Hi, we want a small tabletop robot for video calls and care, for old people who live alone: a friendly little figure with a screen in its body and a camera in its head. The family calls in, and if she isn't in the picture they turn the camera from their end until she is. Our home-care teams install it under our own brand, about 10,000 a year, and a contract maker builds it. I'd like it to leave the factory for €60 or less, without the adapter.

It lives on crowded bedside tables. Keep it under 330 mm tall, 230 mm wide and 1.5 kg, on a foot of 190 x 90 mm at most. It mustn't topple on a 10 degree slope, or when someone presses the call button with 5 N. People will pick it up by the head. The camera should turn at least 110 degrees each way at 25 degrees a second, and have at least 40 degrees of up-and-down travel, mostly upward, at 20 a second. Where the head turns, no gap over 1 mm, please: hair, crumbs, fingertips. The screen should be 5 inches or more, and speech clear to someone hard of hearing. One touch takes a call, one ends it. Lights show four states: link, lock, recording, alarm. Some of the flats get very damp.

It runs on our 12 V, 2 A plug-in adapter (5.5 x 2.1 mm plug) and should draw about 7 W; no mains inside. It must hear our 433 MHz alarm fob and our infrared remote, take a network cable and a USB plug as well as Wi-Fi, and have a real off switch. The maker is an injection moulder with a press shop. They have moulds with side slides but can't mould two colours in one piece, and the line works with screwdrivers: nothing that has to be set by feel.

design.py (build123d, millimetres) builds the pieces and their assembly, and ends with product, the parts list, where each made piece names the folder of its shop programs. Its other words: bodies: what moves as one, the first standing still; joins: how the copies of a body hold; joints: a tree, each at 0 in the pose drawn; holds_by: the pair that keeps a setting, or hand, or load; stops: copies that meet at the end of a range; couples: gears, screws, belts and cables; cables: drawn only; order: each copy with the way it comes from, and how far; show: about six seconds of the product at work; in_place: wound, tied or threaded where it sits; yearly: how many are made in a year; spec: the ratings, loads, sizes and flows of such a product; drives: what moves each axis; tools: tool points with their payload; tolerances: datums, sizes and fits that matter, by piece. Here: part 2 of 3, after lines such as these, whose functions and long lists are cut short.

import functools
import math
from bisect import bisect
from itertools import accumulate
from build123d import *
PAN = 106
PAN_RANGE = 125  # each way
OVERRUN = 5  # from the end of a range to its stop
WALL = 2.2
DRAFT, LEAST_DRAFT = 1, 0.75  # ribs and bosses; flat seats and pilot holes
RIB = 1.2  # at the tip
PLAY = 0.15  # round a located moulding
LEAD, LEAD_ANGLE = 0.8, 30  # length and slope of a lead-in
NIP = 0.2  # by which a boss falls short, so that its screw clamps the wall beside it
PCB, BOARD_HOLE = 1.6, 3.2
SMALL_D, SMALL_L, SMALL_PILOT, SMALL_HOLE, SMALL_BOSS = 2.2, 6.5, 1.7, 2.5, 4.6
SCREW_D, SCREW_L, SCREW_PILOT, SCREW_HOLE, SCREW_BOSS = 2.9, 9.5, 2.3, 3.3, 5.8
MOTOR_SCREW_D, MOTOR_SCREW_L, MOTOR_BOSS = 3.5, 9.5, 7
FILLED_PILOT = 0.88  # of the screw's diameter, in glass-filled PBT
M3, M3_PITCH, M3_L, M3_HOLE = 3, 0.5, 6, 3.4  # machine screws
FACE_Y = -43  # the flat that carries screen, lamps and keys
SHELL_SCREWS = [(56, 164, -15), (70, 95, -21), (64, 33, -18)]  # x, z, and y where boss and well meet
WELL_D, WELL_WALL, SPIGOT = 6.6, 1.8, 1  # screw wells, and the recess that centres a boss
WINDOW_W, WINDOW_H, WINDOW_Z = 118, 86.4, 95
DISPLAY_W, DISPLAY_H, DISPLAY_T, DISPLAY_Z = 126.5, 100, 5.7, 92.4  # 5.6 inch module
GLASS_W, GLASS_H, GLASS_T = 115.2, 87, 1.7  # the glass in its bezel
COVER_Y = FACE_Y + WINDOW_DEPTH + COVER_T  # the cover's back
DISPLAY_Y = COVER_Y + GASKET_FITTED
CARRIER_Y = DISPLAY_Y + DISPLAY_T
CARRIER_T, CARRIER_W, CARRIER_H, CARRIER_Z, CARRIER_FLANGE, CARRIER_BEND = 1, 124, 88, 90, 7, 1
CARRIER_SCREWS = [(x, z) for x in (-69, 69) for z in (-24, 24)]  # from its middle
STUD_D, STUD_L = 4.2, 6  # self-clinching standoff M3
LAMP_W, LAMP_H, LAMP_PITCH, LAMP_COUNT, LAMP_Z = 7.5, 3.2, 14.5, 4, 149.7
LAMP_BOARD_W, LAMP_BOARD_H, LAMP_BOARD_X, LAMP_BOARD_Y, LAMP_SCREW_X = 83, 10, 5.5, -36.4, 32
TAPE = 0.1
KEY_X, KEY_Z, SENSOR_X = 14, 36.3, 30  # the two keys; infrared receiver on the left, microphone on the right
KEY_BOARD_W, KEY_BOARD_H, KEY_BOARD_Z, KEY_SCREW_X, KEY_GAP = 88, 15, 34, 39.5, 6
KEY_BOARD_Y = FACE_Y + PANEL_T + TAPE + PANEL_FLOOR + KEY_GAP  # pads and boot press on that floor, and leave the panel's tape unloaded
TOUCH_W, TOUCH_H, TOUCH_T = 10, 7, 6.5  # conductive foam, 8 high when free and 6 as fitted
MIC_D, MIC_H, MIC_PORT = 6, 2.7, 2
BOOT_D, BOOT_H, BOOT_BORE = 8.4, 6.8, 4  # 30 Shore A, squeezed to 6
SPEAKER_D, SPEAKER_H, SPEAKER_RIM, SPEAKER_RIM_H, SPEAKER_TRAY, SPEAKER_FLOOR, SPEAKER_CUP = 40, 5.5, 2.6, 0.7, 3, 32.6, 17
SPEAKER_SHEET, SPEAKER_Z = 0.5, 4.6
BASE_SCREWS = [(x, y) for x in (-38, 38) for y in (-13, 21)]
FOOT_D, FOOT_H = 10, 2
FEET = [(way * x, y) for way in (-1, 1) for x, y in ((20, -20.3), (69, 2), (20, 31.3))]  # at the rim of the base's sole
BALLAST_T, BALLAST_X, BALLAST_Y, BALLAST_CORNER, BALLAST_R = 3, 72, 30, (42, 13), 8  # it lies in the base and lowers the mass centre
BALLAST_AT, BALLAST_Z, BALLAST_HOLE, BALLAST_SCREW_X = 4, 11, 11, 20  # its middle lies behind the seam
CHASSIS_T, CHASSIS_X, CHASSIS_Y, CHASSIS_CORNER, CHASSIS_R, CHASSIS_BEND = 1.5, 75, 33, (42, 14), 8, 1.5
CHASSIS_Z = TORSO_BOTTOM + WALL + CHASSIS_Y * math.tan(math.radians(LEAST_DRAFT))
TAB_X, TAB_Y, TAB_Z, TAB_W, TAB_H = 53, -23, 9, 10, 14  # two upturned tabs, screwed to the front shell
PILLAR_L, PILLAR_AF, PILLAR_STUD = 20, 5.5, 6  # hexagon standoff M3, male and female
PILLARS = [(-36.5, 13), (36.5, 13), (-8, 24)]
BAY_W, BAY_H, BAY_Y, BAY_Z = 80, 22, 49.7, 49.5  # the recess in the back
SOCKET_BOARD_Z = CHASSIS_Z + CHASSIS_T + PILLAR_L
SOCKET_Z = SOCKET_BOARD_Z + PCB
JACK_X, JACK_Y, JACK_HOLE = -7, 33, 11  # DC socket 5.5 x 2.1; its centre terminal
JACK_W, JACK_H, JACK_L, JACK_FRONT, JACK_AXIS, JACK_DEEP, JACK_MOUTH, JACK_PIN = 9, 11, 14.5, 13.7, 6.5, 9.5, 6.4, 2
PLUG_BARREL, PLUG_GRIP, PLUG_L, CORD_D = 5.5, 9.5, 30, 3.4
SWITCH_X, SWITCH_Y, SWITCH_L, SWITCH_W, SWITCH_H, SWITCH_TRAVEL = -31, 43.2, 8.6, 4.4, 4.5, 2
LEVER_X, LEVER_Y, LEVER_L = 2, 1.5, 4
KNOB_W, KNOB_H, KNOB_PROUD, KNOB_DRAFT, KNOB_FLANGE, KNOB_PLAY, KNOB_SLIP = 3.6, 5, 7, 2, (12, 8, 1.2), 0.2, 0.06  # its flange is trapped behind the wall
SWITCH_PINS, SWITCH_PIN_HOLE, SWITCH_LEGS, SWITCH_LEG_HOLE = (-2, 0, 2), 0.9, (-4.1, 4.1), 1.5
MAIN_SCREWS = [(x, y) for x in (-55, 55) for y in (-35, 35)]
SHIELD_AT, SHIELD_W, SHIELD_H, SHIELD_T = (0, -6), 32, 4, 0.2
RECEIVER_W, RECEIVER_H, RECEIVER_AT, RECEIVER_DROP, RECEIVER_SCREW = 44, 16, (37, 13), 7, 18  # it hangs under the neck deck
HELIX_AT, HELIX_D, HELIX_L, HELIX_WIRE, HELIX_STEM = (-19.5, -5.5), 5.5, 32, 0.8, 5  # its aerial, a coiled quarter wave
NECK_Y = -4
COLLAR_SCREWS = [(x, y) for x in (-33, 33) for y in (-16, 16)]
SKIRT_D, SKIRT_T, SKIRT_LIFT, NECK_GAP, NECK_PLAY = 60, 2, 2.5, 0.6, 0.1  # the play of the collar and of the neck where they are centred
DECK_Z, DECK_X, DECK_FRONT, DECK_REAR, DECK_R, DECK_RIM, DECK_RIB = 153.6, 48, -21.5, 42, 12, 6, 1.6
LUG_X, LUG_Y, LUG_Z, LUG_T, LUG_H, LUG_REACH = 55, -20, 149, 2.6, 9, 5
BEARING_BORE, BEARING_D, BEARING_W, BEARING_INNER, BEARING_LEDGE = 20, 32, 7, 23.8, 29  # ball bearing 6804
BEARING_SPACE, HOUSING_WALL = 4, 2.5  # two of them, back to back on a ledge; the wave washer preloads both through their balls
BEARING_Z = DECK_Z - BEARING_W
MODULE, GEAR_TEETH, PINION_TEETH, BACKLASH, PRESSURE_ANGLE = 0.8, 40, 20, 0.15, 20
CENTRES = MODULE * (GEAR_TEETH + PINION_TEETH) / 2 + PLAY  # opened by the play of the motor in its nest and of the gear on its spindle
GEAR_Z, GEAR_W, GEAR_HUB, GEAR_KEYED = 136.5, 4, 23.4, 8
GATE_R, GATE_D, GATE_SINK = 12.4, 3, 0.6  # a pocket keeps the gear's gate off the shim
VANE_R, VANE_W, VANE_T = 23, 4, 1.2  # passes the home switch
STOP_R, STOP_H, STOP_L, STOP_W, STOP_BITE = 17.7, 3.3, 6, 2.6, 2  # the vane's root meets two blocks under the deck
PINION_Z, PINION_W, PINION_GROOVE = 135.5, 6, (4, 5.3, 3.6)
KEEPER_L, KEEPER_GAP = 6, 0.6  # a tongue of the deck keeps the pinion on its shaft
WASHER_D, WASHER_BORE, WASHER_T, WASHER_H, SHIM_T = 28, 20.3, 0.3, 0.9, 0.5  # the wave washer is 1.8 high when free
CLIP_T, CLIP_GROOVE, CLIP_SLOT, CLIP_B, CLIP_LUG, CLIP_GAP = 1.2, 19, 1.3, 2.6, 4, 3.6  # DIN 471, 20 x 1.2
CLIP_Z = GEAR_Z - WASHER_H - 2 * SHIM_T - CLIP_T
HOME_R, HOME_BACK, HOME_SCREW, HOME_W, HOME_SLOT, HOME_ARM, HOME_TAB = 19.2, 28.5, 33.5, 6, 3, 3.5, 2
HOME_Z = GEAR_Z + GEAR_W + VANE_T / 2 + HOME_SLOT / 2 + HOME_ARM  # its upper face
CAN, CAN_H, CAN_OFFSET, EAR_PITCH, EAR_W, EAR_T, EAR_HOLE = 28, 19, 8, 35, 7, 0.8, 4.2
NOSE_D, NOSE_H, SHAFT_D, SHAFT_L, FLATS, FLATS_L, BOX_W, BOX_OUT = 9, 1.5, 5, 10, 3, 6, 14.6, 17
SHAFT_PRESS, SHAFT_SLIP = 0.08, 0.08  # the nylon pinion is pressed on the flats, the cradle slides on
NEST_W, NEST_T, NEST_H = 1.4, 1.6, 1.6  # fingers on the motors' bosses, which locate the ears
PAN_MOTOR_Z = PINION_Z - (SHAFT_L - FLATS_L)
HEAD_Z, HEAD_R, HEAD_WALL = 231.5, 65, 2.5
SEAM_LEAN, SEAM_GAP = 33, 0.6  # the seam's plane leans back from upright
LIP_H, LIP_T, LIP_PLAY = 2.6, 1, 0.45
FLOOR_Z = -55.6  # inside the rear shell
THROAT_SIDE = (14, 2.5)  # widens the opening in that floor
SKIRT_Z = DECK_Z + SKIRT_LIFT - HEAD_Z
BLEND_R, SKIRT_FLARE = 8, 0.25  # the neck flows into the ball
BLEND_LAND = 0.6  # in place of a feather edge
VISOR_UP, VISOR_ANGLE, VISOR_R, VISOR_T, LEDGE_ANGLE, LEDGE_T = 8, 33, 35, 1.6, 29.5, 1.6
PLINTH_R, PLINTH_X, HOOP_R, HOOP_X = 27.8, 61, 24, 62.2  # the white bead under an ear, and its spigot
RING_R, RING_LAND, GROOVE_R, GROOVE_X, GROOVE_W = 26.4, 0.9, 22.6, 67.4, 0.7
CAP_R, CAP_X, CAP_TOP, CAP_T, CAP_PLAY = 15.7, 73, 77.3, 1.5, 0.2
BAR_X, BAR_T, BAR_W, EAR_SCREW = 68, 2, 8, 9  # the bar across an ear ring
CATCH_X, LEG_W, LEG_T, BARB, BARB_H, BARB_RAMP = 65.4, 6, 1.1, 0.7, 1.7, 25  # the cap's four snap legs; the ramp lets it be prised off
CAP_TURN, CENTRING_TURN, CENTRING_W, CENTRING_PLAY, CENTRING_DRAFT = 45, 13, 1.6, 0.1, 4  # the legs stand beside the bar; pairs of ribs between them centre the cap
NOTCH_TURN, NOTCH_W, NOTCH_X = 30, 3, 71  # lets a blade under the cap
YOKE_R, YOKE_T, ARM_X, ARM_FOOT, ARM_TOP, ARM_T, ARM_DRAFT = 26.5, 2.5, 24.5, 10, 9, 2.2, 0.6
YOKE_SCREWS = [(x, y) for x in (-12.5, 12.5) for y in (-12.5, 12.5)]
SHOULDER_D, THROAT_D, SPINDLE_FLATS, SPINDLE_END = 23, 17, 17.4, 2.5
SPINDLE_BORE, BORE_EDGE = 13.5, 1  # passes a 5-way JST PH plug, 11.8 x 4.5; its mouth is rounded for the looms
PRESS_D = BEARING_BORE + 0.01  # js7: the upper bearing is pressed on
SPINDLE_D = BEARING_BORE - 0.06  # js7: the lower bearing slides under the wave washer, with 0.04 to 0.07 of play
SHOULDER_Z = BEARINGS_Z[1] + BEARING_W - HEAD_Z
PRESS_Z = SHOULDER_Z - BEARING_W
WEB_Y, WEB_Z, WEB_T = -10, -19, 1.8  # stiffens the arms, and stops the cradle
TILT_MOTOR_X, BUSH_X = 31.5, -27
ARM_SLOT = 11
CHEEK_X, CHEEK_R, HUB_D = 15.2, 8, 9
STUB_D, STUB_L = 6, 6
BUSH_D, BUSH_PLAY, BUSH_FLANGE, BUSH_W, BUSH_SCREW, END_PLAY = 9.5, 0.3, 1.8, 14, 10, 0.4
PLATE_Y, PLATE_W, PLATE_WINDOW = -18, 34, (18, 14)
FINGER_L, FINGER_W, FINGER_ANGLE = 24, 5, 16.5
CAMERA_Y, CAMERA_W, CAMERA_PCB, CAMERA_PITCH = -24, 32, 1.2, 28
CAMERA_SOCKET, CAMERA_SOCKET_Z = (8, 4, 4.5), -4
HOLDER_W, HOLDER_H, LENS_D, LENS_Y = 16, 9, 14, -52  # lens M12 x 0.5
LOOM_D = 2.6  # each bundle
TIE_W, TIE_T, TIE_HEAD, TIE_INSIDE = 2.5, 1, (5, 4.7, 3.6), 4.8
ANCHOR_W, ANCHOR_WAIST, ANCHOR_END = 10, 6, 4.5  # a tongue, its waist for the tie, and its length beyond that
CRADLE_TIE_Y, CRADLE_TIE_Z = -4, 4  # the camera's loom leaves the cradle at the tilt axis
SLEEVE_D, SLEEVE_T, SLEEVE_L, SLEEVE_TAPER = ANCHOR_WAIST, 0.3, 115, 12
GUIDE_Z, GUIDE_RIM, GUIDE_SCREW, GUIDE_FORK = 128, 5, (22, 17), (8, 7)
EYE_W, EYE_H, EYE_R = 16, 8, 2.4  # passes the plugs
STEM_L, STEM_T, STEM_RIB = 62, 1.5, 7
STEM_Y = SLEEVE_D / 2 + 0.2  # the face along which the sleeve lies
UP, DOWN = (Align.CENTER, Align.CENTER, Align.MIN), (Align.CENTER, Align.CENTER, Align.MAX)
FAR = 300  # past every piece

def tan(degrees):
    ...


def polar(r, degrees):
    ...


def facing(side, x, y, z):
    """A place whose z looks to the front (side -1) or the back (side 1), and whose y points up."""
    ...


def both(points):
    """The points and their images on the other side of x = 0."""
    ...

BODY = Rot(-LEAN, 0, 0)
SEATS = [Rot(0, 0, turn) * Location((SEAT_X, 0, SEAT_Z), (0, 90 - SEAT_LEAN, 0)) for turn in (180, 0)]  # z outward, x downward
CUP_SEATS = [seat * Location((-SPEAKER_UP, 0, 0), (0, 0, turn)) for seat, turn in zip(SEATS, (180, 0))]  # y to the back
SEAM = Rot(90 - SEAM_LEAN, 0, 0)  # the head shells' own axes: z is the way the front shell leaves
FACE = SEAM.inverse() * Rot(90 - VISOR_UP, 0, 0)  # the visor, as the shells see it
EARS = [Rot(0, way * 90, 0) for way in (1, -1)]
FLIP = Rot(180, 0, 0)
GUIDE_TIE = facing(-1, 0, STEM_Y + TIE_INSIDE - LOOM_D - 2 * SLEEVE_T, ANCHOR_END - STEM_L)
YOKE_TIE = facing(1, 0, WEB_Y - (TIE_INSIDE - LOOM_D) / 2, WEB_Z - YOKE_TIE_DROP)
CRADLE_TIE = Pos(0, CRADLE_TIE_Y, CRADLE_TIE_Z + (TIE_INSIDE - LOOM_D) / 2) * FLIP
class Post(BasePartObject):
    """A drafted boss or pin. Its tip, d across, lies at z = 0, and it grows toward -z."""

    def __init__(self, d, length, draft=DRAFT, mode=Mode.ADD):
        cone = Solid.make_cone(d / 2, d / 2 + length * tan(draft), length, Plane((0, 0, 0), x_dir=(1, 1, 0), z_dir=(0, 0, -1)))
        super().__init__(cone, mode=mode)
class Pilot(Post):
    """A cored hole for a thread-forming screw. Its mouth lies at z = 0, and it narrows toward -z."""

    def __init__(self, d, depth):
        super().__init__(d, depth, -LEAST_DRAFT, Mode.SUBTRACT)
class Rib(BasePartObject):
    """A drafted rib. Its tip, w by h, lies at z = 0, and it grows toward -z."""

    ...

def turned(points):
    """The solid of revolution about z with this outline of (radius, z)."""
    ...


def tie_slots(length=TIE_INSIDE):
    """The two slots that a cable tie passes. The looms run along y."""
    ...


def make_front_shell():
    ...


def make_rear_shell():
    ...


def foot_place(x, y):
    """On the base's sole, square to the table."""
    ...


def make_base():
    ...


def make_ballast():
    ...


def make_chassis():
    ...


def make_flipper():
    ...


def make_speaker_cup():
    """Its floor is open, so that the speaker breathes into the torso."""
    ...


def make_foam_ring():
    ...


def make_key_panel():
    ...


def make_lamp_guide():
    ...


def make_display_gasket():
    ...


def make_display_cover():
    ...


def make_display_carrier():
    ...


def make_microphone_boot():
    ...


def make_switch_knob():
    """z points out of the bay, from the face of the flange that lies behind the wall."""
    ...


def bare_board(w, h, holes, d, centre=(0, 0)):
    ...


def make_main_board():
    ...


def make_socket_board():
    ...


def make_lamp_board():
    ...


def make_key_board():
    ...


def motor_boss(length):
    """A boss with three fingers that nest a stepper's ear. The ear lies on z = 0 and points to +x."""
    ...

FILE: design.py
def make_neck_deck(stock=0):
    """The top of its plate is z = 0, and z is the pan axis. As moulded, it has stock in the bearings' seats."""
    housing, tower = BEARING_D + 2 * HOUSING_WALL, BEARING_SPACE + BEARING_W
    drop, lug_y = DECK_Z - PAN_MOTOR_Z, LUG_Y - NECK_Y + LUG_T / 2
    motor = [Location((way * EAR_PITCH / 2, CENTRES + CAN_OFFSET, -drop), (180, 0, 90 - way * 90)) for way in (-1, 1)]
    receiver = [Pos(RECEIVER_AT[0], RECEIVER_AT[1] + y, -RECEIVER_DROP) * FLIP for y in (-RECEIVER_SCREW, RECEIVER_SCREW)]
    guide = [Pos(x, y, GUIDE_Z - DECK_Z) * FLIP for x, y in both([GUIDE_SCREW])]
    stop, keeper = DECK_Z - GEAR_Z - GEAR_W - 0.8, DECK_Z - PINION_Z - PINION_W - KEEPER_GAP
    with BuildPart() as deck:
        with BuildSketch():
            with Locations((0, (DECK_FRONT + DECK_REAR) / 2)):
                RectangleRounded(2 * DECK_X, DECK_REAR - DECK_FRONT, DECK_R)
        extrude(amount=-DECK_RIM, taper=1)
        with BuildSketch(Plane.XY.offset(-DECK_RIM)):
            with Locations((0, (DECK_FRONT + DECK_REAR) / 2)):
                RectangleRounded(2 * (DECK_X - 2), DECK_REAR - DECK_FRONT - 4, DECK_R - 2)
        extrude(amount=DECK_RIM - WALL, taper=1, mode=Mode.SUBTRACT)
        with Locations(Pos(0, 0, -BEARING_W) * FLIP):
            Post(housing, BEARING_W)
        with Locations((0, 0, tower)):
            Post(housing, tower)
        with Locations(*[Rot(0, 0, way * (PAN_RANGE + OVERRUN)) * Pos(way * (VANE_W + STOP_L) / 2, -STOP_R, -stop) * FLIP for way in (-1, 1)]):
            Rib(STOP_L, STOP_W, stop - 1)  # the pan stops
        with Locations(Pos(0, CENTRES + (SHAFT_D + KEEPER_L) / 2, -keeper) * FLIP):
            Rib(DECK_RIB + 0.2, KEEPER_L, keeper - 1)
        with Locations(Pos(0, (DECK_REAR - 1 + housing / 2 - 1) / 2, 0.5 - DECK_RIM) * FLIP):
            Rib(DECK_RIB, DECK_REAR - housing / 2, DECK_RIM - 1)
        with Locations(*[Pos(way * (DECK_X - 1 + housing / 2 - 1) / 2, 0, 0.5 - DECK_RIM) * FLIP for way in (-1, 1)]):
            Rib(DECK_X - housing / 2, DECK_RIB, DECK_RIM - 1)
        with Locations(*motor):
            add(motor_boss(drop))
        with Locations(*receiver):
            Post(SMALL_BOSS, RECEIVER_DROP)
        with Locations(*guide):
            Post(SCREW_BOSS, DECK_Z - GUIDE_Z)
            Pilot(FILLED_PILOT * SCREW_D, SCREW_L + 1)
        with Locations(*both([GUIDE_SCREW])):
            Post(SCREW_BOSS - 2, DECK_Z - GUIDE_Z - SCREW_L, -DRAFT, mode=Mode.SUBTRACT)  # cores those bosses
        with Locations(Pos(-HOME_SCREW, 0, HOME_Z - DECK_Z) * FLIP):
            Post(SMALL_BOSS, DECK_Z - HOME_Z)
            with Locations((HOME_SCREW - HOME_BACK + 1.5, 0, 0)):
                Post(3.4, DECK_Z - HOME_Z)
                Cone(1, 0.8, 1.5, align=UP)  # clocks the home switch
        root = DECK_X - 6
        with Locations(*[Pos(way * (root + LUG_X + LUG_REACH) / 2, lug_y, -LUG_H) * FLIP for way in (-1, 1)]):
            Rib(LUG_X + LUG_REACH - root, LUG_T - LUG_H * tan(LEAST_DRAFT), LUG_H, LEAST_DRAFT)
        with Locations(*[facing(1, x, lug_y, LUG_Z - DECK_Z) for x in (-LUG_X, LUG_X)]):
            Hole(SCREW_HOLE / 2, LUG_T)
        seat, ledge, mouth = BEARING_D / 2, BEARING_SPACE / 2, BEARING_SPACE / 2 + BEARING_W  # for two ball bearings 6804
        with Locations((0, 0, ledge)), Locations(Pos(), FLIP):
            add(turned([(0, mouth), (seat + 0.4, mouth), (seat - stock, mouth - 0.4 - stock), (seat - 1.5 * stock, ledge), (BEARING_LEDGE / 2, ledge), (BEARING_LEDGE / 2 - 0.05, 0), (0, 0)]),
                mode=Mode.SUBTRACT)
        with Locations(*[(x, y, SPIGOT) for x, y in COLLAR_SCREWS[::3]]):  # two cups, diagonally opposite, centre the collar's bosses
            Post(SCREW_BOSS + 3, SPIGOT)
            Post(SCREW_BOSS + 2 * (NECK_PLAY + SPIGOT * tan(20)), SPIGOT, -20, mode=Mode.SUBTRACT)
        with Locations(*COLLAR_SCREWS):
            Hole(SCREW_HOLE / 2, DECK_RIM)
        with Locations(*receiver, Pos(-HOME_SCREW, 0, HOME_Z - DECK_Z) * FLIP):
            Pilot(FILLED_PILOT * SMALL_D, SMALL_L - 1)
        with Locations(*[boss * Pos(0, 0, -drop) * FLIP for boss in motor]):
            Post(MOTOR_BOSS - 2.6, drop - MOTOR_SCREW_L - 1, -DRAFT, mode=Mode.SUBTRACT)
        with Locations(*motor):
            Pilot(FILLED_PILOT * MOTOR_SCREW_D, MOTOR_SCREW_L + 2)
    return deck.part


def make_loom_guide():
    """An eye under the spindle, and a stem that holds the looms on the pan axis, so that they only twist. Its top is z = 0."""
    (x, y), (fork_x, fork_y), middle = GUIDE_SCREW, GUIDE_FORK, STEM_Y - EYE_H / 2
    front = (EYE_W / 2 - EYE_R, STEM_Y - EYE_H + EYE_R)
    with BuildPart() as guide:
        with BuildSketch():
            half = [front, (x, y), (fork_x, fork_y)]
            Polygon(*half, *[(-x, y) for x, y in half[::-1]], align=None)
            offset(amount=GUIDE_RIM)
        extrude(amount=-WALL)
        with Locations(Pos(0, STEM_Y, -STEM_L) * FLIP):
            Rib(ANCHOR_W, 2 * STEM_T, STEM_L - WALL, ARM_DRAFT)
        for z, w, h in ((3 * ANCHOR_END - STEM_L, RIB - 0.2, STEM_T + 1), (-WALL, WALL, STEM_RIB)):
            with BuildSketch(Pos(0, STEM_Y, z)):
                Rectangle(w, h, align=(Align.CENTER, Align.MIN))
        loft()
        with BuildSketch():
            with Locations((0, middle)):
                RectangleRounded(EYE_W, EYE_H, EYE_R)
        extrude(amount=-STEM_L, mode=Mode.SUBTRACT)
        fillet(guide.faces().sort_by(Axis.Z)[-1].inner_wires()[0].edges(), LEAD)
        with Locations(*both([(x, y, SPIGOT)])):
            Post(2 * GUIDE_RIM - 0.6, SPIGOT)
            Post(SCREW_BOSS + 6 * PLAY, SPIGOT, -20, mode=Mode.SUBTRACT)  # centres it on the deck's bosses
            Hole(SCREW_HOLE / 2, SPIGOT + WALL)
        add(GUIDE_TIE * tie_slots(), mode=Mode.SUBTRACT)
    return guide.part


def teeth(count):
    """The outline of an involute spur gear, with a tooth on +x."""
    pitch = MODULE * count / 2
    base, root, tip = pitch * math.cos(math.radians(PRESSURE_ANGLE)), pitch - 1.25 * MODULE, pitch + MODULE

    def half_tooth(r):
        angle = math.acos(min(base / r, 1))
        return math.degrees(math.pi / 2 / count - BACKLASH / 4 / pitch + tan(PRESSURE_ANGLE) - math.radians(PRESSURE_ANGLE) - math.tan(angle) + angle)

    radii = [root + (tip - root) * k / 5 for k in range(6)]
    with BuildSketch() as gear:
        with BuildLine():
            for k in range(count):
                middle, step = 360 * k / count, 360 / count
                rising, falling = ([polar(r, middle + way * half_tooth(r)) for r in radii] for way in (-1, 1))
                Spline(*rising)
                Line(rising[-1], falling[-1])
                Spline(*falling)
                Line(falling[0], polar(root, middle + step - half_tooth(root)))
        make_face()
    return gear.sketch


def two_flats(d, across, turn=0):
    with BuildSketch() as section:
        Circle(d / 2)
        Rectangle(2 * d, across, rotation=turn, mode=Mode.INTERSECT)
    return section.sketch


def make_pan_gear():
    high, root = BEARING_Z - GEAR_Z, STOP_R - STOP_W / 2 + STOP_BITE
    with BuildPart() as gear:
        extrude(teeth(GEAR_TEETH), amount=GEAR_W, dir=(0, 0, 1))
        with Locations((0, 0, high)):
            Post(GEAR_HUB, high - GEAR_W)  # bears on the lower bearing's inner ring
        with BuildSketch(Plane.XY.offset(GEAR_W)):
            Rectangle(VANE_W, VANE_R, align=(Align.CENTER, Align.MAX))
        extrude(amount=VANE_T)
        with Locations((0, -root / 2, GEAR_W + STOP_H)):
            Rib(VANE_W - 0.2, root, STOP_H - VANE_T, 2)
        extrude(two_flats(SPINDLE_D + PLAY, SPINDLE_FLATS + PLAY, 90), amount=GEAR_KEYED, mode=Mode.SUBTRACT)
        with Locations((0, -GATE_R, GATE_SINK)):
            Post(GATE_D, GATE_SINK, 20, mode=Mode.SUBTRACT)
        r = (SPINDLE_D + PLAY) / 2
        add(turned([(0, GEAR_KEYED), (r, GEAR_KEYED), (r + 0.03, high - 0.4), (r + 0.4, high), (0, high)]), mode=Mode.SUBTRACT)
    return gear.part


def make_pinion():
    inner, outer, deep = PINION_GROOVE
    with BuildPart() as pinion:
        extrude(teeth(PINION_TEETH), amount=PINION_W, dir=(0, 0, 1))
        add(turned([(inner - 0.1, PINION_W), (inner, PINION_W - deep), (outer, PINION_W - deep), (outer + 0.1, PINION_W)]), mode=Mode.SUBTRACT)
        extrude(two_flats(SHAFT_D - SHAFT_PRESS, FLATS - SHAFT_PRESS), amount=PINION_W, mode=Mode.SUBTRACT)  # pressed on the stepper's flats
        chamfer(pinion.faces().sort_by(Axis.Z)[0].inner_wires()[0].edges(), 0.4)
    return pinion.part


# ---------------------------------------------------------------- head


def ball(r):
    """A sphere whose poles lie on the shells' z, and whose join runs up the back of the head."""
    return Solid.make_sphere(r, Plane((0, 0, 0), x_dir=(0, 1, 0), z_dir=(0, 0, 1)))


def ear_seats(shell):
    """Adds the beads and bosses that the ears sit on to a head shell."""
    middle = HEAD_R - HEAD_WALL / 2
    toe = PLINTH_R + 0.9
    bead = turned([(toe, math.sqrt(middle**2 - toe**2)), (RING_R + 0.4, PLINTH_X), (HOOP_R, PLINTH_X), (HOOP_R - 0.3, HOOP_X), (math.sqrt(middle**2 - HOOP_X**2), HOOP_X)])
    with BuildPart() as seated:
        add(shell)
        with Locations(*[ear * Rot(0, 0, 45) for ear in EARS]):
            add(bead)
        with Locations(*[ear * Pos(x, 0, BAR_X) for ear in EARS for x in (-EAR_SCREW, EAR_SCREW)]):
            Post(SMALL_BOSS, BAR_X - HOOP_X - 1, 2)
            Pilot(SMALL_PILOT, SMALL_L - BAR_T + 0.5)
    return seated.part


def make_head_front():
    inner, ledge = HEAD_R - HEAD_WALL, HEAD_R - VISOR_T - TAPE
    rim, lip, root = 90 - VISOR_ANGLE, 90 - LEDGE_ANGLE, 88 - VISOR_ANGLE
    with BuildPart() as hollow:
        with BuildSketch((FACE * Plane.YZ.location)):  # with the visor's opening and ledge
            with BuildLine():
                outside, inside = CenterArc((0, 0), HEAD_R, -60, 60 + rim), CenterArc((0, 0), inner, -60, 60 + root - 1)
                seat, under = CenterArc((0, 0), ledge, rim, lip - rim), CenterArc((0, 0), ledge - LEDGE_T, root, lip - root)
                for a, b in ((outside @ 0, inside @ 0), (outside @ 1, seat @ 0), (seat @ 1, under @ 1), (under @ 0, inside @ 1)):
                    Line(a, b)
            make_face()
        revolve(axis=Axis(FACE))
    with BuildPart() as shell:
        add(ear_seats(hollow.part))
        with Locations((0, 0, SEAM_GAP)):
            Box(FAR, FAR, FAR, align=DOWN, mode=Mode.SUBTRACT)
        with Locations((0, 0, LIP_H)):
            Post(2 * (inner + LIP_T + LIP_PLAY) - 0.1, LIP_H, DRAFT, mode=Mode.SUBTRACT)  # takes the rear shell's lip
    return shell.part


def make_head_rear():
    inner, upright = HEAD_R - HEAD_WALL, SEAM.inverse()
    with BuildPart() as room:
        add(ball(inner))
        with Locations(upright * Pos(0, 0, FLOOR_Z)):
            Box(FAR, FAR, FAR, align=DOWN, mode=Mode.SUBTRACT)
    with BuildPart() as hollow:
        add(ball(HEAD_R))
        add(room.part, mode=Mode.SUBTRACT)
    with BuildPart() as shell:
        add(ear_seats(hollow.part))
        Box(FAR, FAR, FAR, align=UP, mode=Mode.SUBTRACT)
        add(turned([(inner, 0), (inner + LIP_T, 0), (inner + LIP_T - 0.06, LIP_H), (inner + 0.06, LIP_H)]))  # lip
        with Locations(upright * Pos(0, 0, FLOOR_Z - WALL)):
            Box(FAR, FAR, FAR, align=DOWN, mode=Mode.SUBTRACT)  # the neck bears here
        with BuildSketch(upright * Pos(0, 0, FLOOR_Z)):  # the yoke's four bosses key into this opening
            side = [YOKE_SCREWS[2], (THROAT_SIDE[0], -THROAT_SIDE[1]), THROAT_SIDE, YOKE_SCREWS[3]]
            Polygon(*side, *[(-x, -y) for x, y in side], align=None)
            offset(amount=SCREW_BOSS / 2 + PLAY)
        extrude(amount=2 * WALL, both=True, mode=Mode.SUBTRACT)
    return shell.part


def neck_blend():
    """Radius and height of the blend's centre, and of the lip in which it ends."""
    x = SKIRT_D / 2 + SKIRT_FLARE + BLEND_R
    centre = Vector(x, -math.sqrt((HEAD_R + BLEND_R) ** 2 - x**2))
    toward = math.degrees(math.atan2(-centre.Y, -centre.X) + math.acos(1 - (BLEND_LAND + TAPE) / BLEND_R))
    return centre, centre + Vector(polar(BLEND_R, toward))


def make_neck():
    """The skirt that turns in the collar and flares into the ball. It clamps the head's floor against the yoke."""
    top, ball_r, (centre, lip) = FLOOR_Z - WALL, HEAD_R + TAPE, neck_blend()
    with BuildPart() as neck:
        with BuildSketch(Plane.XZ):
            with BuildLine():
                skirt = Polyline((math.sqrt(ball_r**2 - top**2), top), (0, top), (0, SKIRT_Z), (SKIRT_D / 2, SKIRT_Z), centre + Vector(polar(BLEND_R, 180 - DRAFT)))
                RadiusArc(skirt @ 1, lip, BLEND_R)
                land = Line(lip, lip.normalized() * ball_r)
                RadiusArc(land @ 1, skirt @ 0, ball_r)
            make_face()
        revolve(axis=Axis.Z)
        with Locations(Pos(0, 0, SKIRT_Z) * FLIP):
            Post(SKIRT_D - 2 * SKIRT_T, top - WALL - SKIRT_Z, -DRAFT, mode=Mode.SUBTRACT)
        with Locations((0, 0, top)):
            Hole(SHOULDER_D / 2 + 0.22 + NECK_PLAY, WALL)  # centred by the spindle's shoulder, which its draft widens by 0.22 here
            with Locations(*YOKE_SCREWS):
                Hole(SCREW_HOLE / 2, WALL)
    return neck.part


def make_visor():
    with BuildPart() as visor:
        with BuildSketch(Plane.XZ):
            with BuildLine():
                inside, outside = (CenterArc((0, 0), r, 90, math.degrees(PLAY / HEAD_R) - VISOR_ANGLE) for r in (HEAD_R - VISOR_T, HEAD_R))
                Line(inside @ 0, outside @ 0)
                Line(inside @ 1, outside @ 1)
            make_face()
            Rectangle(2 * VISOR_R, FAR, mode=Mode.INTERSECT)  # a land, in place of a feather edge
        revolve(axis=Axis.Z)
    return visor.part


def make_ear_ring():
    """z is the ear's axis, measured from the ball's centre."""
    bore = CAP_R + PLAY
    with BuildPart() as ring:
        with BuildSketch(Plane.XZ):
            with BuildLine():
                lower = RadiusArc((RING_R, PLINTH_X + RING_LAND), (GROOVE_R + GROOVE_W / 2, GROOVE_X - 0.3), -22)
                groove = Polyline(lower @ 1, (GROOVE_R - 0.35, GROOVE_X - 0.3), (GROOVE_R - 0.4, GROOVE_X + 0.4))
                upper = RadiusArc(groove @ 1, (bore + 0.5, CAP_X), -26)
                Polyline(upper @ 1, (bore + 0.12, CAP_X), (bore, BAR_X), (bore + 0.05, CATCH_X), (bore + 1.4, CATCH_X), (bore + 1.5, BAR_X + 1), (bore + 2.5, BAR_X + 1),
                         (HOOP_R - 2.6, CATCH_X), (HOOP_R + PLAY - 0.2, HOOP_X + 0.3), (HOOP_R + PLAY, PLINTH_X), (RING_R, PLINTH_X), lower @ 0)
            make_face()
        revolve(axis=Axis.Z)
        with BuildSketch(Plane.XY.offset(BAR_X)):
            Circle(bore + 0.7)
            Rectangle(FAR, BAR_W, mode=Mode.INTERSECT)
            with Locations((-EAR_SCREW, 0), (EAR_SCREW, 0)):
                Circle(SMALL_HOLE / 2, mode=Mode.SUBTRACT)
        extrude(amount=BAR_T)
        rib, high = CAP_R - CAP_PLAY + CENTRING_PLAY, CAP_X - 0.5
        with Locations(*[Location((0, 0, high), turn) for turn in (-CENTRING_TURN, CENTRING_TURN)]), PolarLocations(rib + (high - BAR_X - BAR_T) * tan(CENTRING_DRAFT) + 0.4, 4):
            Rib(0.8, CENTRING_W, high - BAR_X, CENTRING_DRAFT)
        with Locations(Rot(0, 0, NOTCH_TURN) * Pos(bore + NOTCH_W / 2, 0, NOTCH_X) * FLIP):
            Rib(2 * NOTCH_W, NOTCH_W, CAP_X - NOTCH_X, 5, mode=Mode.SUBTRACT)
    return ring.part


def cross(w, draft):
    """Two crossed bars under the dome of an ear cap, w wide at the dome."""
    with BuildPart() as bars:
        with Locations((0, 0, CAP_X - 1)), Locations(Rot(0, 0, CAP_TURN), Rot(0, 0, -CAP_TURN)):
            Rib(w, FAR, CAP_R, draft)
    return bars.part


def make_ear_cap():
    rest, top = BAR_X + BAR_T, CAP_R - CAP_PLAY
    with BuildPart() as legs:
        heel = CATCH_X + (PLAY + 0.05) * tan(BARB_RAMP)  # the ramp rests on the ring's edge
        add(turned([(CAP_R - LEG_T, CAP_X - 1), (top, CAP_X - 1), (CAP_R, heel), (CAP_R + BARB, heel - BARB * tan(BARB_RAMP)), (CAP_R + BARB, CATCH_X - BARB), (CAP_R, CATCH_X - BARB_H),
                    (CAP_R - LEG_T + 0.2, CATCH_X - BARB_H)]))
        add(cross(LEG_W, -DRAFT), mode=Mode.INTERSECT)
    with BuildPart() as cap:
        with BuildSketch(Plane.XZ):
            with BuildLine():
                TangentArc((0, CAP_TOP), (top, CAP_X), tangent=(1, 0))
                TangentArc((0, CAP_TOP - CAP_T), (CAP_R - LEG_T - 0.3, CAP_X - 1), tangent=(1, 0))
                Polyline((top, CAP_X), (top, rest), (CAP_R - LEG_T - 0.2, rest), (CAP_R - LEG_T - 0.3, CAP_X - 1))
                Line((0, CAP_TOP), (0, CAP_TOP - CAP_T))
            make_face()
        revolve(axis=Axis.Z)
        add(cross(LEG_W + 3, DRAFT), mode=Mode.SUBTRACT)  # frees the legs
        add(legs.part)
    return cap.part


def arm_outline(way):
    """A yoke arm, in y and z."""
    ear = EAR_PITCH / 2 + EAR_W / 2 + NEST_T + 1
    half, low, high = (ear, -CAN_OFFSET - 6, 4) if way > 0 else (BUSH_SCREW + 4.5, -8, ARM_TOP)
    with BuildSketch() as outline:
        Polygon((-ARM_FOOT, FLOOR_Z), (ARM_FOOT, FLOOR_Z), (ARM_FOOT, FLOOR_Z + YOKE_T + 2), (half, low), (half, high), (-half, high), (-half, low), (-ARM_FOOT, FLOOR_Z + YOKE_T + 2), align=None)
        fillet(outline.vertices().group_by(Axis.Y)[-1], 6)
        if way > 0:
            with Locations((0, ARM_SLOT / 2)):
                SlotOverall(2 * ARM_SLOT, ARM_SLOT, rotation=90, mode=Mode.SUBTRACT)
    return outline.sketch


def between_arms():
    """The room between the yoke's arms, which widens upward."""
    with BuildPart() as room:
        with Locations(Pos(0, 0, FLOOR_Z) * FLIP):
            Rib(2 * (ARM_X - ARM_T - (ARM_TOP - FLOOR_Z) * tan(ARM_DRAFT)), FAR, FAR / 2, ARM_DRAFT)
    return room.part


def make_yoke(stock=0):
    """As moulded, it has stock on its spindle."""
    groove = CLIP_Z + CLIP_T - CLIP_SLOT - HEAD_Z
    end, r, bore = groove - SPINDLE_END, SPINDLE_D / 2 + stock, SPINDLE_BORE / 2
    top, inside, pressed = FLOOR_Z + YOKE_T, ARM_X - ARM_T, PRESS_D / 2 + stock
    with BuildPart() as arms:
        for way in (-1, 1):
            with BuildSketch(Plane.YZ.offset(way * ARM_X)):
                add(arm_outline(way))
            extrude(amount=-way * 2 * ARM_T)
        add(between_arms(), mode=Mode.SUBTRACT)
    with BuildPart() as yoke:
        with BuildSketch(Plane.XY.offset(FLOOR_Z)):
            Circle(YOKE_R)
            Rectangle(2 * ARM_X, FAR, mode=Mode.INTERSECT)
        extrude(amount=YOKE_T)
        add(arms.part)
        with Locations((0, WEB_Y, WEB_Z)):
            Rib(2 * inside, WEB_T, WEB_Z - top, ARM_DRAFT)
        add(YOKE_TIE * tie_slots(), mode=Mode.SUBTRACT)
        foot = FLOOR_Z - WALL + NIP  # the bosses stop short of the neck, so that it clamps the shell
        with Locations(*[(x, y, foot + SCREW_L - WALL) for x, y in YOKE_SCREWS]):
            Post(SCREW_BOSS, foot + SCREW_L - WALL - top)
        with Locations(*[Pos(x, y, foot) * FLIP for x, y in YOKE_SCREWS]):
            Post(SCREW_BOSS, FLOOR_Z - foot)
            Pilot(FILLED_PILOT * SCREW_D, SCREW_L)
        # the spindle takes two ball bearings 6804 and circlip DIN 471 20 x 1.2
        add(turned([(0, FLOOR_Z), (SHOULDER_D / 2 + 0.28, FLOOR_Z), (SHOULDER_D / 2, SHOULDER_Z), (pressed, SHOULDER_Z), (pressed, PRESS_Z), (r, PRESS_Z - LEAD), (r, groove + CLIP_SLOT),
                    (CLIP_GROOVE / 2, groove + CLIP_SLOT), (CLIP_GROOVE / 2, groove), (r, groove), (r, end + 0.6 + stock), (r - 0.6 - stock, end), (0, end)]))
        add(turned([(0, top), (THROAT_D / 2 + 0.3, top), (THROAT_D / 2, SHOULDER_Z + 4), (bore + 0.45, SHOULDER_Z + 1), (bore, end), (0, end)]), mode=Mode.SUBTRACT)
        fillet(yoke.faces().sort_by(Axis.Z)[0].inner_wires()[0].edges(), BORE_EDGE)
        with Locations(*[(way * (SPINDLE_FLATS / 2 + 1), 0, GEAR_Z + GEAR_KEYED + 1 - HEAD_Z) for way in (-1, 1)]):
            Box(2, SPINDLE_D, SPINDLE_D, align=DOWN, mode=Mode.SUBTRACT)  # flats for the pan gear
        with Locations(*[Pos(TILT_MOTOR_X, way * EAR_PITCH / 2, -CAN_OFFSET) * EARS[0] * Rot(0, 0, way * 90) for way in (-1, 1)]):
            add(motor_boss(TILT_MOTOR_X - ARM_X))
            Pilot(FILLED_PILOT * MOTOR_SCREW_D, 2 * MOTOR_SCREW_L)
        with Locations(Pos(BUSH_X, 0, 0) * EARS[1]):
            Post(BUSH_D + 3, -BUSH_X - ARM_X)
            Hole(BUSH_D / 2 + 0.1, SMALL_L)
            with Locations((0, -BUSH_SCREW), (0, BUSH_SCREW)):
                Post(SMALL_BOSS, -BUSH_X - ARM_X)
                Pilot(FILLED_PILOT * SMALL_D, SMALL_L)
    return yoke.part


def make_bush():
    length = -BUSH_X - CHEEK_X - END_PLAY
    bore = (STUB_D + BUSH_PLAY) / 2
    with BuildPart() as bush:
        with BuildSketch():
            SlotOverall(2 * BUSH_SCREW + 7, BUSH_W, rotation=90)
            with Locations((0, -BUSH_SCREW), (0, BUSH_SCREW)):
                Circle(SMALL_HOLE / 2, mode=Mode.SUBTRACT)
        extrude(amount=BUSH_FLANGE)
        add(turned([(0, 0), (BUSH_D / 2, 0), (BUSH_D / 2, -4), (BUSH_D / 2 - 0.15, 0.4 - length), (BUSH_D / 2 - 0.4, -length), (0, -length)]))
        add(turned([(0, BUSH_FLANGE), (bore + 0.15, BUSH_FLANGE), (bore, STUB_L - length), (bore, -length), (0, -length)]), mode=Mode.SUBTRACT)
    return bush.part

def make_cradle():
    hub = TILT_MOTOR_X - (SHAFT_L - FLATS_L)
    with BuildPart() as cheeks:
        for way in (-1, 1):
            with BuildSketch(Plane.YZ.offset(way * CHEEK_X)):
                Circle(CHEEK_R)
                Polygon((0, -CHEEK_R), (0, CHEEK_R), (PLATE_Y, CHEEK_R + 2), (PLATE_Y, -CHEEK_R - 2), align=None)
                if way < 0:
                    with Locations(polar(FINGER_L / 2, FINGER_ANGLE - 90)):
                        SlotOverall(FINGER_L, FINGER_W, rotation=FINGER_ANGLE - 90)  # meets the yoke's web
            extrude(amount=-way * 2 * WALL)
        with Locations(facing(-1, 0, PLATE_Y - 1, 0)):
            Rib(2 * (CHEEK_X - WALL - 0.2), FAR, 2 * FINGER_L, mode=Mode.SUBTRACT)
    with BuildPart() as cradle:
        with BuildSketch(facing(-1, 0, PLATE_Y, 0)):
            RectangleRounded(PLATE_W, PLATE_W, 3)
            with Locations((0, CAMERA_SOCKET_Z - 0.5)):
                RectangleRounded(*PLATE_WINDOW, 2, mode=Mode.SUBTRACT)
        extrude(amount=WALL)
        add(cheeks.part)
        with Locations(facing(1, 0, CRADLE_TIE_Y + ANCHOR_END, CRADLE_TIE_Z)):
            Rib(ANCHOR_W, TIE_INSIDE - LOOM_D - PLAY, CRADLE_TIE_Y + ANCHOR_END - PLATE_Y, ARM_DRAFT)  # its tie keeps all movement off the camera's plug
        add(CRADLE_TIE * tie_slots(), mode=Mode.SUBTRACT)
        with Locations(facing(-1, 0, CAMERA_Y, 0)), GridLocations(CAMERA_PITCH, CAMERA_PITCH, 2, 2):
            Post(SMALL_BOSS, PLATE_Y - WALL - CAMERA_Y)
            Pilot(SMALL_PILOT, SMALL_L)
        with Locations(Pos(hub, 0, 0) * EARS[0]):
            Post(HUB_D, hub - CHEEK_X)
        with BuildSketch(Plane.YZ.offset(hub)):
            add(two_flats(SHAFT_D + SHAFT_SLIP, FLATS + SHAFT_SLIP))  # slides on the stepper's flats, and the bush keeps it there
        extrude(amount=-FLATS_L - 0.5, mode=Mode.SUBTRACT)
        with Locations(Pos(hub, 0, 0) * EARS[0]):
            Pilot(FLATS - 0.2, hub - CHEEK_X - 1)  # cores the hub
        chamfer(cradle.faces().sort_by(Axis.X)[-1].inner_wires()[0].edges(), 0.4)
        with Locations(Pos(-CHEEK_X, 0, 0) * EARS[1]):
            add(turned([(0, 0), (STUB_D / 2, 0), (STUB_D / 2, STUB_L - 0.6), (STUB_D / 2 - 0.6, STUB_L), (1.2, STUB_L), (1.1, 0.5), (0, 0.5)]))
    return cradle.part


# ---------------------------------------------------------------- bought parts


def pan_head(d, length, head_d, head_h, point):
    with BuildPart() as screw:
        tip = (0.1 * d, -length) if point else (0.38 * d, -length)
        add(turned([(0, -length), tip, (d / 2, (0.8 if point else 0.12) * d - length), (d / 2, 0), (head_d / 2, 0), (head_d / 2, 0.55 * head_h), (0.33 * head_d, head_h), (0, head_h)]))
        with Locations((0, 0, head_h)):
            for turn in (0, 90):
                Box(0.5 * head_d, 0.11 * head_d, head_h, rotation=(0, 0, turn), mode=Mode.SUBTRACT)  # cross recess
    return screw.part


def make_tapping_screw(d, length):
    return pan_head(d, length, 1.9 * d, 0.83 * d, True)


def make_machine_screw():
    return pan_head(M3, M3_L, 5.6, 2.4, False)


def make_ring(bore, d, high):
    with BuildPart() as ring:
        Cylinder(d / 2, high, align=UP)
        Hole(bore / 2)
    return ring.part


def make_pillar():
    with BuildPart() as pillar:
        with BuildSketch():
            RegularPolygon(PILLAR_AF / 2, 6, major_radius=False, rotation=30)
        extrude(amount=PILLAR_L)
        with Locations((0, 0, PILLAR_L)):
            Hole(M3 / 2, PILLAR_STUD)
        Cylinder(M3 / 2, PILLAR_STUD, align=DOWN)
        chamfer(pillar.edges().group_by(Axis.Z)[0], 0.6 * M3_PITCH)
    return pillar.part


def make_microphone():
    with BuildPart() as capsule:
        Cylinder(MIC_D / 2, MIC_H, align=UP)
        with Locations((0, 0, MIC_H)):
            Hole(BOOT_BORE / 2, 0.3)
    return capsule.part


def make_cable_tie():
    """Closed round a waist and the looms that lie on it."""
    with BuildPart() as tie:
        with BuildSketch(Plane.XZ):
            with Locations((0, TIE_INSIDE / 2)):
                RectangleRounded(ANCHOR_WAIST + 2 * TIE_T, TIE_INSIDE + 2 * TIE_T, TIE_T)
                Rectangle(ANCHOR_WAIST, TIE_INSIDE, mode=Mode.SUBTRACT)
        extrude(amount=TIE_W / 2, both=True)
        with Locations((0, 0, TIE_INSIDE)):
            Box(*TIE_HEAD, align=UP)
    return tie.part


def make_sleeve():
    """At z = 0 the guide's tie draws it flat onto the two looms."""
    with BuildPart() as sleeve:
        for wall, mode in ((0, Mode.ADD), (SLEEVE_T, Mode.SUBTRACT)):
            with BuildSketch(Pos(0, STEM_Y - SLEEVE_T - LOOM_D / 2, ANCHOR_END), mode=Mode.PRIVATE) as flat:
                SlotOverall(SLEEVE_D - 2 * wall, LOOM_D + 2 * (SLEEVE_T - wall))
            with BuildSketch(Plane.XY.offset(ANCHOR_END + SLEEVE_TAPER), mode=Mode.PRIVATE) as full:
                Circle(SLEEVE_D / 2 - wall)
            extrude(flat.sketch, amount=-2 * ANCHOR_END, mode=mode)
            loft([flat.sketch, full.sketch], ruled=True, mode=mode)
            extrude(full.sketch, amount=SLEEVE_L - SLEEVE_TAPER - 2 * ANCHOR_END, mode=mode)
    return sleeve.part


def make_foot():
    with BuildPart() as foot:
        Cone(0.42 * FOOT_D, FOOT_D / 2, FOOT_H, align=DOWN)
    return foot.part


def make_wave_washer():
    def wave(r):
        high = (WASHER_H - WASHER_T) / 2
        return Edge.make_spline([(*polar(r, a), high + high * math.cos(math.radians(3 * a))) for a in range(0, 360, 10)], periodic=True)

    with BuildPart() as washer:
        extrude(Face.make_surface_from_curves(wave(WASHER_BORE / 2), wave(WASHER_D / 2)), amount=WASHER_T, dir=(0, 0, 1))
    return washer.part


def make_circlip():
    inner, across = CLIP_GROOVE / 2, (CLIP_GAP + CLIP_LUG) / 2
    with BuildPart() as clip:
        with BuildSketch():
            with Locations((0, 0.2 * CLIP_B)):
                Circle(inner + 0.8 * CLIP_B)
            with Locations((-across, -0.6 * inner), (across, -0.6 * inner)):
                Rectangle(CLIP_LUG, inner + CLIP_LUG, align=(Align.CENTER, Align.MAX))
            Circle(inner + CLIP_LUG, mode=Mode.INTERSECT)
            Circle(inner, mode=Mode.SUBTRACT)
            Rectangle(CLIP_GAP, FAR, align=(Align.CENTER, Align.MAX), mode=Mode.SUBTRACT)
            with Locations(*both([(across, -math.sqrt((inner + CLIP_LUG / 2) ** 2 - across**2))])):
                Circle(1, mode=Mode.SUBTRACT)  # for the pliers
        extrude(amount=CLIP_T)
    return clip.part


def make_stepper():
    with BuildPart() as motor:
        with Locations((0, -CAN_OFFSET, 0)):
            Cylinder(CAN / 2, CAN_H, align=DOWN)
        fillet(motor.edges().group_by(Axis.Z)[0], 0.8)
        with BuildSketch():
            with Locations((0, -CAN_OFFSET)):
                SlotOverall(EAR_PITCH + EAR_W, EAR_W)
                with GridLocations(EAR_PITCH, 0, 2, 1):
                    Circle(EAR_HOLE / 2, mode=Mode.SUBTRACT)
        extrude(amount=-EAR_T)
        Cylinder(NOSE_D / 2, NOSE_H, align=UP)
        Hole(SHAFT_D / 2 + 0.05, 6)
    return motor.part


def make_stepper_cover():
    with BuildPart() as cover:
        with Locations((0, -CAN_OFFSET - BOX_OUT / 2, 1 - CAN_H)):
            Box(BOX_W, BOX_OUT, CAN_H - 2.5, align=UP)
        fillet(cover.edges().filter_by(Axis.Z), 1)
        with Locations((0, -CAN_OFFSET, 0)):
            Cylinder(CAN / 2, CAN_H, align=DOWN, mode=Mode.SUBTRACT)
    return cover.part


def make_stepper_shaft():
    with BuildPart() as shaft:
        with Locations((0, 0, SHAFT_L - FLATS_L)):
            Cylinder(SHAFT_D / 2, SHAFT_L - FLATS_L + 5.5, align=DOWN)
        with BuildSketch(Plane.XY.offset(SHAFT_L)):
            add(two_flats(SHAFT_D, FLATS))
        extrude(amount=-FLATS_L)
    return shaft.part


def make_home_switch():
    """Its upper face is z = 0; x is measured from the pan axis."""
    with BuildPart() as switch:
        with BuildSketch(Plane.XZ):
            with Locations((-HOME_R, 0)):
                Rectangle(HOME_BACK - HOME_R, HOME_SLOT + 2 * HOME_ARM, align=Align.MAX)
                Rectangle(HOME_SCREW + 4 - HOME_R, HOME_TAB, align=Align.MAX)
            with Locations((-HOME_R, -HOME_ARM)):
                Rectangle(VANE_R + 1.5 - HOME_R, HOME_SLOT, align=Align.MAX, mode=Mode.SUBTRACT)
        extrude(amount=HOME_W / 2, both=True)
        with Locations((-HOME_SCREW, 0, 0)):
            Hole(SMALL_HOLE / 2)
        with Locations((1.5 - HOME_BACK, 0, 0)):
            Hole(1.1, 2)
    return switch.part


def make_speaker():
    a, b, g, t = SPEAKER_D / 2 - SPEAKER_RIM, SPEAKER_FLOOR / 2, -SPEAKER_RIM_H, SPEAKER_SHEET
    with BuildPart() as basket:
        add(turned([(0, -SPEAKER_TRAY), (b, -SPEAKER_TRAY), (a - 0.8, g), (a, g), (a, 0), (SPEAKER_D / 2, 0), (SPEAKER_D / 2, g - t), (a - 0.3, g - t), (b + 0.4, -SPEAKER_TRAY - t),
                    (SPEAKER_CUP / 2, -SPEAKER_TRAY - t), (SPEAKER_CUP / 2, -SPEAKER_H), (0, -SPEAKER_H)]))
        with PolarLocations((SPEAKER_CUP + SPEAKER_FLOOR) / 4, 6):
            Hole(1.75)
    return basket.part


def make_speaker_cone():
    a, g, low = SPEAKER_D / 2 - SPEAKER_RIM, -SPEAKER_RIM_H, 0.6 - SPEAKER_TRAY
    line = [(a, g), (a - 1.5, g), (a - 2.5, g + 0.3), (a - 3.6, g), (0.36 * SPEAKER_CUP, low), (0.2 * SPEAKER_CUP, low + 1.1), (0, low + 1.5)]
    with BuildPart() as cone:
        add(turned(line + [(r, z + 0.25) for r, z in line[::-1]]))
    return cone.part


def make_display():
    with BuildPart() as module:
        Box(DISPLAY_W, DISPLAY_H, DISPLAY_T, align=DOWN)
        with Locations((0, WINDOW_Z - DISPLAY_Z, 0)):
            Box(GLASS_W, GLASS_H, 2, align=DOWN, mode=Mode.SUBTRACT)
    return module.part


def make_block(w, h, t):
    with BuildPart() as block:
        Box(w, h, t, align=UP)
    return block.part


def make_camera():
    with BuildPart() as camera:
        with BuildSketch():
            RectangleRounded(CAMERA_W, CAMERA_W, 1.5)
            with GridLocations(CAMERA_PITCH, CAMERA_PITCH, 2, 2):
                Circle(SMALL_HOLE / 2, mode=Mode.SUBTRACT)
        extrude(amount=CAMERA_PCB)
        with Locations((0, CAMERA_SOCKET_Z, 0)):
            Box(*CAMERA_SOCKET, align=DOWN)
        with Locations((0, 4, 0)):
            Box(7, 7, 1, align=DOWN)  # bridge chip
    return camera.part


def make_lens():
    length = CAMERA_Y - LENS_Y - CAMERA_PCB
    with BuildPart() as lens:
        Box(HOLDER_W, HOLDER_W, HOLDER_H / 2, align=UP)
        add(turned([(0, 0), (LENS_D / 2, 0), (LENS_D / 2, HOLDER_H + 4), (6, HOLDER_H + 4), (6, length - 5), (LENS_D / 2, length - 5), (LENS_D / 2, length), (5, length), (3.5, length - 1.5), (0, length - 0.8)]))
    return lens.part


def make_shield():
    with BuildPart() as can:
        Box(SHIELD_W, SHIELD_W, SHIELD_H, align=UP)
        Box(SHIELD_W - 2 * SHIELD_T, SHIELD_W - 2 * SHIELD_T, SHIELD_H - SHIELD_T, align=UP, mode=Mode.SUBTRACT)
        with GridLocations(7, 7, 4, 4):
            Hole(0.9, 2 * SHIELD_H)
    return can.part


def make_receiver():
    with BuildPart() as module:
        add(bare_board(RECEIVER_W, RECEIVER_H, both([(RECEIVER_SCREW, 0)]), SMALL_HOLE))
        with Locations((-5, 0, PCB)):
            Box(16, 11, 2.5, align=UP)  # shielded tuner
        with Locations((9, 0, PCB)):
            Box(4.5, 8, 6, align=UP)  # socket
        with Locations((*HELIX_AT, PCB)):
            Hole(HELIX_WIRE / 2 + 0.1)  # the aerial's terminal
    return module.part


def make_helix():
    with BuildPart() as aerial:
        with Locations((0, 0, -PCB - 0.8)):
            Cylinder(HELIX_WIRE / 2, PCB + 0.8 + HELIX_STEM + HELIX_WIRE, align=UP)
        with Locations((0, (HELIX_D - HELIX_WIRE) / 2 - 0.1, HELIX_STEM)):
            add(make_ring(HELIX_D - 2 * HELIX_WIRE, HELIX_D, HELIX_L))
    return aerial.part


def make_jack():
    """Stands on the board; the plug enters from -y, and the centre terminal lies at the origin."""
    with BuildPart() as jack:
        with Locations((0, JACK_L / 2 - JACK_FRONT, 0)):
            Box(JACK_W, JACK_L, JACK_AXIS, align=UP)
        with Locations(facing(-1, 0, -JACK_FRONT, JACK_AXIS)):
            Cylinder(JACK_W / 2 - 0.4, JACK_L, align=DOWN)
            Box(JACK_W, 2 * (JACK_H - JACK_AXIS), 3.5, align=DOWN)
            Hole(JACK_MOUTH / 2, JACK_DEEP)
            with Locations((0, 0, -1)):
                Cylinder(JACK_PIN / 2, JACK_DEEP - 1, align=DOWN)
    return jack.part


def make_plug():
    with BuildPart() as plug:
        add(turned([(JACK_PIN / 2, -JACK_DEEP), (PLUG_BARREL / 2, -JACK_DEEP), (PLUG_BARREL / 2, 0), (PLUG_GRIP / 2, 0), (PLUG_GRIP / 2, 0.6 * PLUG_L), (CORD_D, 0.7 * PLUG_L),
                    (0.7 * CORD_D, PLUG_L), (0, PLUG_L), (0, 0), (JACK_PIN / 2, 0)]))
    return plug.part


def make_switch():
    with BuildPart() as body:
        with Locations(Location((0, 0, SWITCH_W / 2), (90, 0, 0))):
            Box(SWITCH_L - 0.4, SWITCH_W - 0.4, SWITCH_H)
            with Locations((0, 0, 0.4)):
                Box(SWITCH_L, SWITCH_W, SWITCH_H - 0.8)  # steel frame
            with Locations((0, 0, SWITCH_H / 2)):
                Box(LEVER_X + SWITCH_TRAVEL + 0.2, LEVER_Y + 0.2, 2, mode=Mode.SUBTRACT)
        with Locations(*[(x, 0, -1.2) for x in SWITCH_PINS]):
            Box(0.6, 0.4, 4)
        with Locations(*[(x, 0, -1) for x in SWITCH_LEGS]):
            Box(0.3, 1.1, 4)
    return body.part


def make_lever():
    with BuildPart() as lever:
        with Locations(Location((-SWITCH_TRAVEL / 2, 0, SWITCH_W / 2), (90, 0, 0)) * Pos(0, 0, SWITCH_H / 2 - 0.95)):
            Box(LEVER_X, LEVER_Y, LEVER_L + 0.95, align=UP)
    return lever.part


# ---------------------------------------------------------------- where everything stands

NECK = BODY * Pos(0, NECK_Y, 0)
SPINDLE = NECK * Rot(0, 0, PAN)
HEAD = SPINDLE * Pos(0, 0, HEAD_Z)
SHELLS = HEAD * SEAM
EAR_PLACES = [SHELLS * ear for ear in EARS]
TILT_MOTOR = HEAD * Plane((TILT_MOTOR_X, 0, 0), x_dir=(0, -1, 0), z_dir=(-1, 0, 0)).location
PAN_MOTOR = NECK * Location((0, CENTRES, PAN_MOTOR_Z), (0, 0, 180))
MOTORS = [PAN_MOTOR, TILT_MOTOR]
PAN_SHAFT = PAN_MOTOR * Rot(0, 0, 90 + 180 / PINION_TEETH - (PAN - 90) * GEAR_TEETH / PINION_TEETH)
BUSH = HEAD * Pos(BUSH_X, 0, 0) * EARS[1]
CAMERA = HEAD * facing(-1, 0, CAMERA_Y, 0)
DISPLAY = BODY * facing(-1, 0, DISPLAY_Y, DISPLAY_Z)
CARRIER = BODY * facing(1, 0, CARRIER_Y, CARRIER_Z)
MAIN = CARRIER * Pos(0, 0, STUD_L)
LAMPS = BODY * facing(-1, 0, LAMP_BOARD_Y + PCB, LAMP_Z)
KEYS = BODY * facing(-1, 0, KEY_BOARD_Y + PCB, KEY_BOARD_Z)
MICROPHONE = BODY * facing(-1, SENSOR_X, KEY_BOARD_Y, KEY_Z)
RECEIVER = NECK * Location((*RECEIVER_AT, DECK_Z - RECEIVER_DROP), (180, 0, 90))
CUPS = [BODY * seat for seat in CUP_SEATS]
CHASSIS = BODY * Pos(0, 0, CHASSIS_Z)
BALLAST = BODY * Pos(0, BALLAST_AT, BALLAST_Z)
SPEAKERS = [cup * Pos(0, 0, SPEAKER_Z) for cup in CUPS]
PLUG = BODY * facing(1, JACK_X, JACK_Y + JACK_FRONT, SOCKET_Z + JACK_AXIS)
GUIDE = NECK * Pos(0, 0, GUIDE_Z)
TIES = {"torso": GUIDE * GUIDE_TIE, "head": HEAD * YOKE_TIE, "cradle": HEAD * CRADLE_TIE}
SWITCH = BODY * Location((SWITCH_X, SWITCH_Y, SOCKET_Z), (0, 0, 180))

if __name__ == "__main__":
    screw, small_screw = make_tapping_screw(SCREW_D, SCREW_L), make_tapping_screw(SMALL_D, SMALL_L)
    motor_screw, machine_screw = make_tapping_screw(MOTOR_SCREW_D, MOTOR_SCREW_L), make_machine_screw()
    flipper, cup, foam, speaker, cone = make_flipper(), make_speaker_cup(), make_foam_ring(), make_speaker(), make_speaker_cone()
    stepper, cover, shaft, ear_ring, ear_cap = make_stepper(), make_stepper_cover(), make_stepper_shaft(), make_ear_ring(), make_ear_cap()
    stud, pillar, foot, pad = make_ring(M3, STUD_D, STUD_L), make_pillar(), make_foot(), make_block(TOUCH_W, TOUCH_H, TOUCH_T)
    shim, tie = make_ring(BEARING_BORE, WASHER_D, SHIM_T), make_cable_tie()
    outer_ring, inner_ring = make_ring(BEARING_INNER + 0.2, BEARING_D, BEARING_W), make_ring(BEARING_BORE, BEARING_INNER, BEARING_W)
    assembly = Compound(children=[
        BODY * make_front_shell(),  # Front shell-1
        BODY * make_rear_shell(),  # Rear shell-1
        *[BODY * facing(1, x, y + WALL, z) * screw for x, z, y in both(SHELL_SCREWS)],  # Shell screw
        BODY * make_base(),  # Base-1
        BALLAST * make_ballast(),  # Ballast-1
        *[BALLAST * Pos(x, 0, BALLAST_T) * screw for x in (-BALLAST_SCREW_X, BALLAST_SCREW_X)],  # Ballast screw
        CHASSIS * make_chassis(),  # Chassis-1
        *[CHASSIS * facing(1, x, TAB_Y + CHASSIS_T, TAB_Z) * screw for x in (-TAB_X, TAB_X)],  # Chassis screw
        *[CHASSIS * Pos(x, y, -WALL) * FLIP * machine_screw for x, y in BASE_SCREWS],  # Base screw
        *[BODY * foot_place(x, y) * foot for x, y in FEET],  # Foot
        BODY * facing(-1, 0, FACE_Y, 0) * make_key_panel(),  # Key panel-1
        KEYS * make_key_board(),  # Key board-1
        *[KEYS * Pos(x, 0, 0) * FLIP * small_screw for x in (-KEY_SCREW_X, KEY_SCREW_X)],  # Key board screw
        *[BODY * facing(-1, x, KEY_BOARD_Y, KEY_Z) * pad for x in (-KEY_X, KEY_X)],  # Touch pad
        MICROPHONE * make_microphone(),  # Microphone-1
        MICROPHONE * make_microphone_boot(),  # Microphone boot-1
        BODY * facing(-1, 0, FACE_Y + WALL, LAMP_Z) * make_lamp_guide(),  # Lamp guide-1
        LAMPS * make_lamp_board(),  # Lamp board-1
        *[LAMPS * Pos(x, 0, 0) * FLIP * small_screw for x in (-LAMP_SCREW_X, LAMP_SCREW_X)],  # Lamp board screw
        BODY * facing(-1, 0, DISPLAY_Y, WINDOW_Z) * make_display_gasket(),  # Display gasket-1
        BODY * facing(-1, 0, COVER_Y, WINDOW_Z) * make_display_cover(),  # Display cover-1
        DISPLAY * make_display(),  # Display-1
        DISPLAY * Pos(0, WINDOW_Z - DISPLAY_Z, -2) * make_block(GLASS_W, GLASS_H, GLASS_T),  # Display glass-1
        CARRIER * make_display_carrier(),  # Display carrier-1
        *[CARRIER * Pos(x, y, CARRIER_T) * screw for x, y in CARRIER_SCREWS],  # Carrier screw
        *[CARRIER * Pos(x, y, 0) * stud for x, y in MAIN_SCREWS],  # Standoff
        MAIN * make_main_board(),  # Main board-1
        MAIN * Pos(*SHIELD_AT, PCB) * make_shield(),  # Shield-1
        *[MAIN * Pos(x, y, PCB) * machine_screw for x, y in MAIN_SCREWS],  # Main board screw
        *[CHASSIS * Pos(x, y, CHASSIS_T) * pillar for x, y in PILLARS],  # Pillar
        BODY * Pos(0, 0, SOCKET_BOARD_Z) * make_socket_board(),  # Socket board-1
        *[BODY * Pos(x, y, SOCKET_Z) * machine_screw for x, y in PILLARS],  # Socket board screw
        BODY * Location((JACK_X, JACK_Y, SOCKET_Z), (0, 0, 180)) * make_jack(),  # Power socket-1
        PLUG * make_plug(),  # Power plug-1
        SWITCH * make_switch(),  # Power switch-1
        SWITCH * make_lever(),  # Switch lever-1
        BODY * facing(1, SWITCH_X + SWITCH_TRAVEL / 2, BAY_Y - WALL - KNOB_PLAY, SOCKET_Z + SWITCH_W / 2) * make_switch_knob(),  # Switch knob-1
        RECEIVER * make_receiver(),  # Alarm receiver-1
        RECEIVER * Location((*HELIX_AT, PCB), (0, 0, 180)) * make_helix(),  # Alarm aerial-1
        *[RECEIVER * Pos(x, 0, PCB) * small_screw for x in (-RECEIVER_SCREW, RECEIVER_SCREW)],  # Receiver screw
        *[BODY * seat * flipper for seat in SEATS],  # Flipper
        *[place * cup for place in CUPS],  # Speaker cup
        *[place * speaker for place in SPEAKERS],  # Speaker
        *[place * cone for place in SPEAKERS],  # Speaker cone
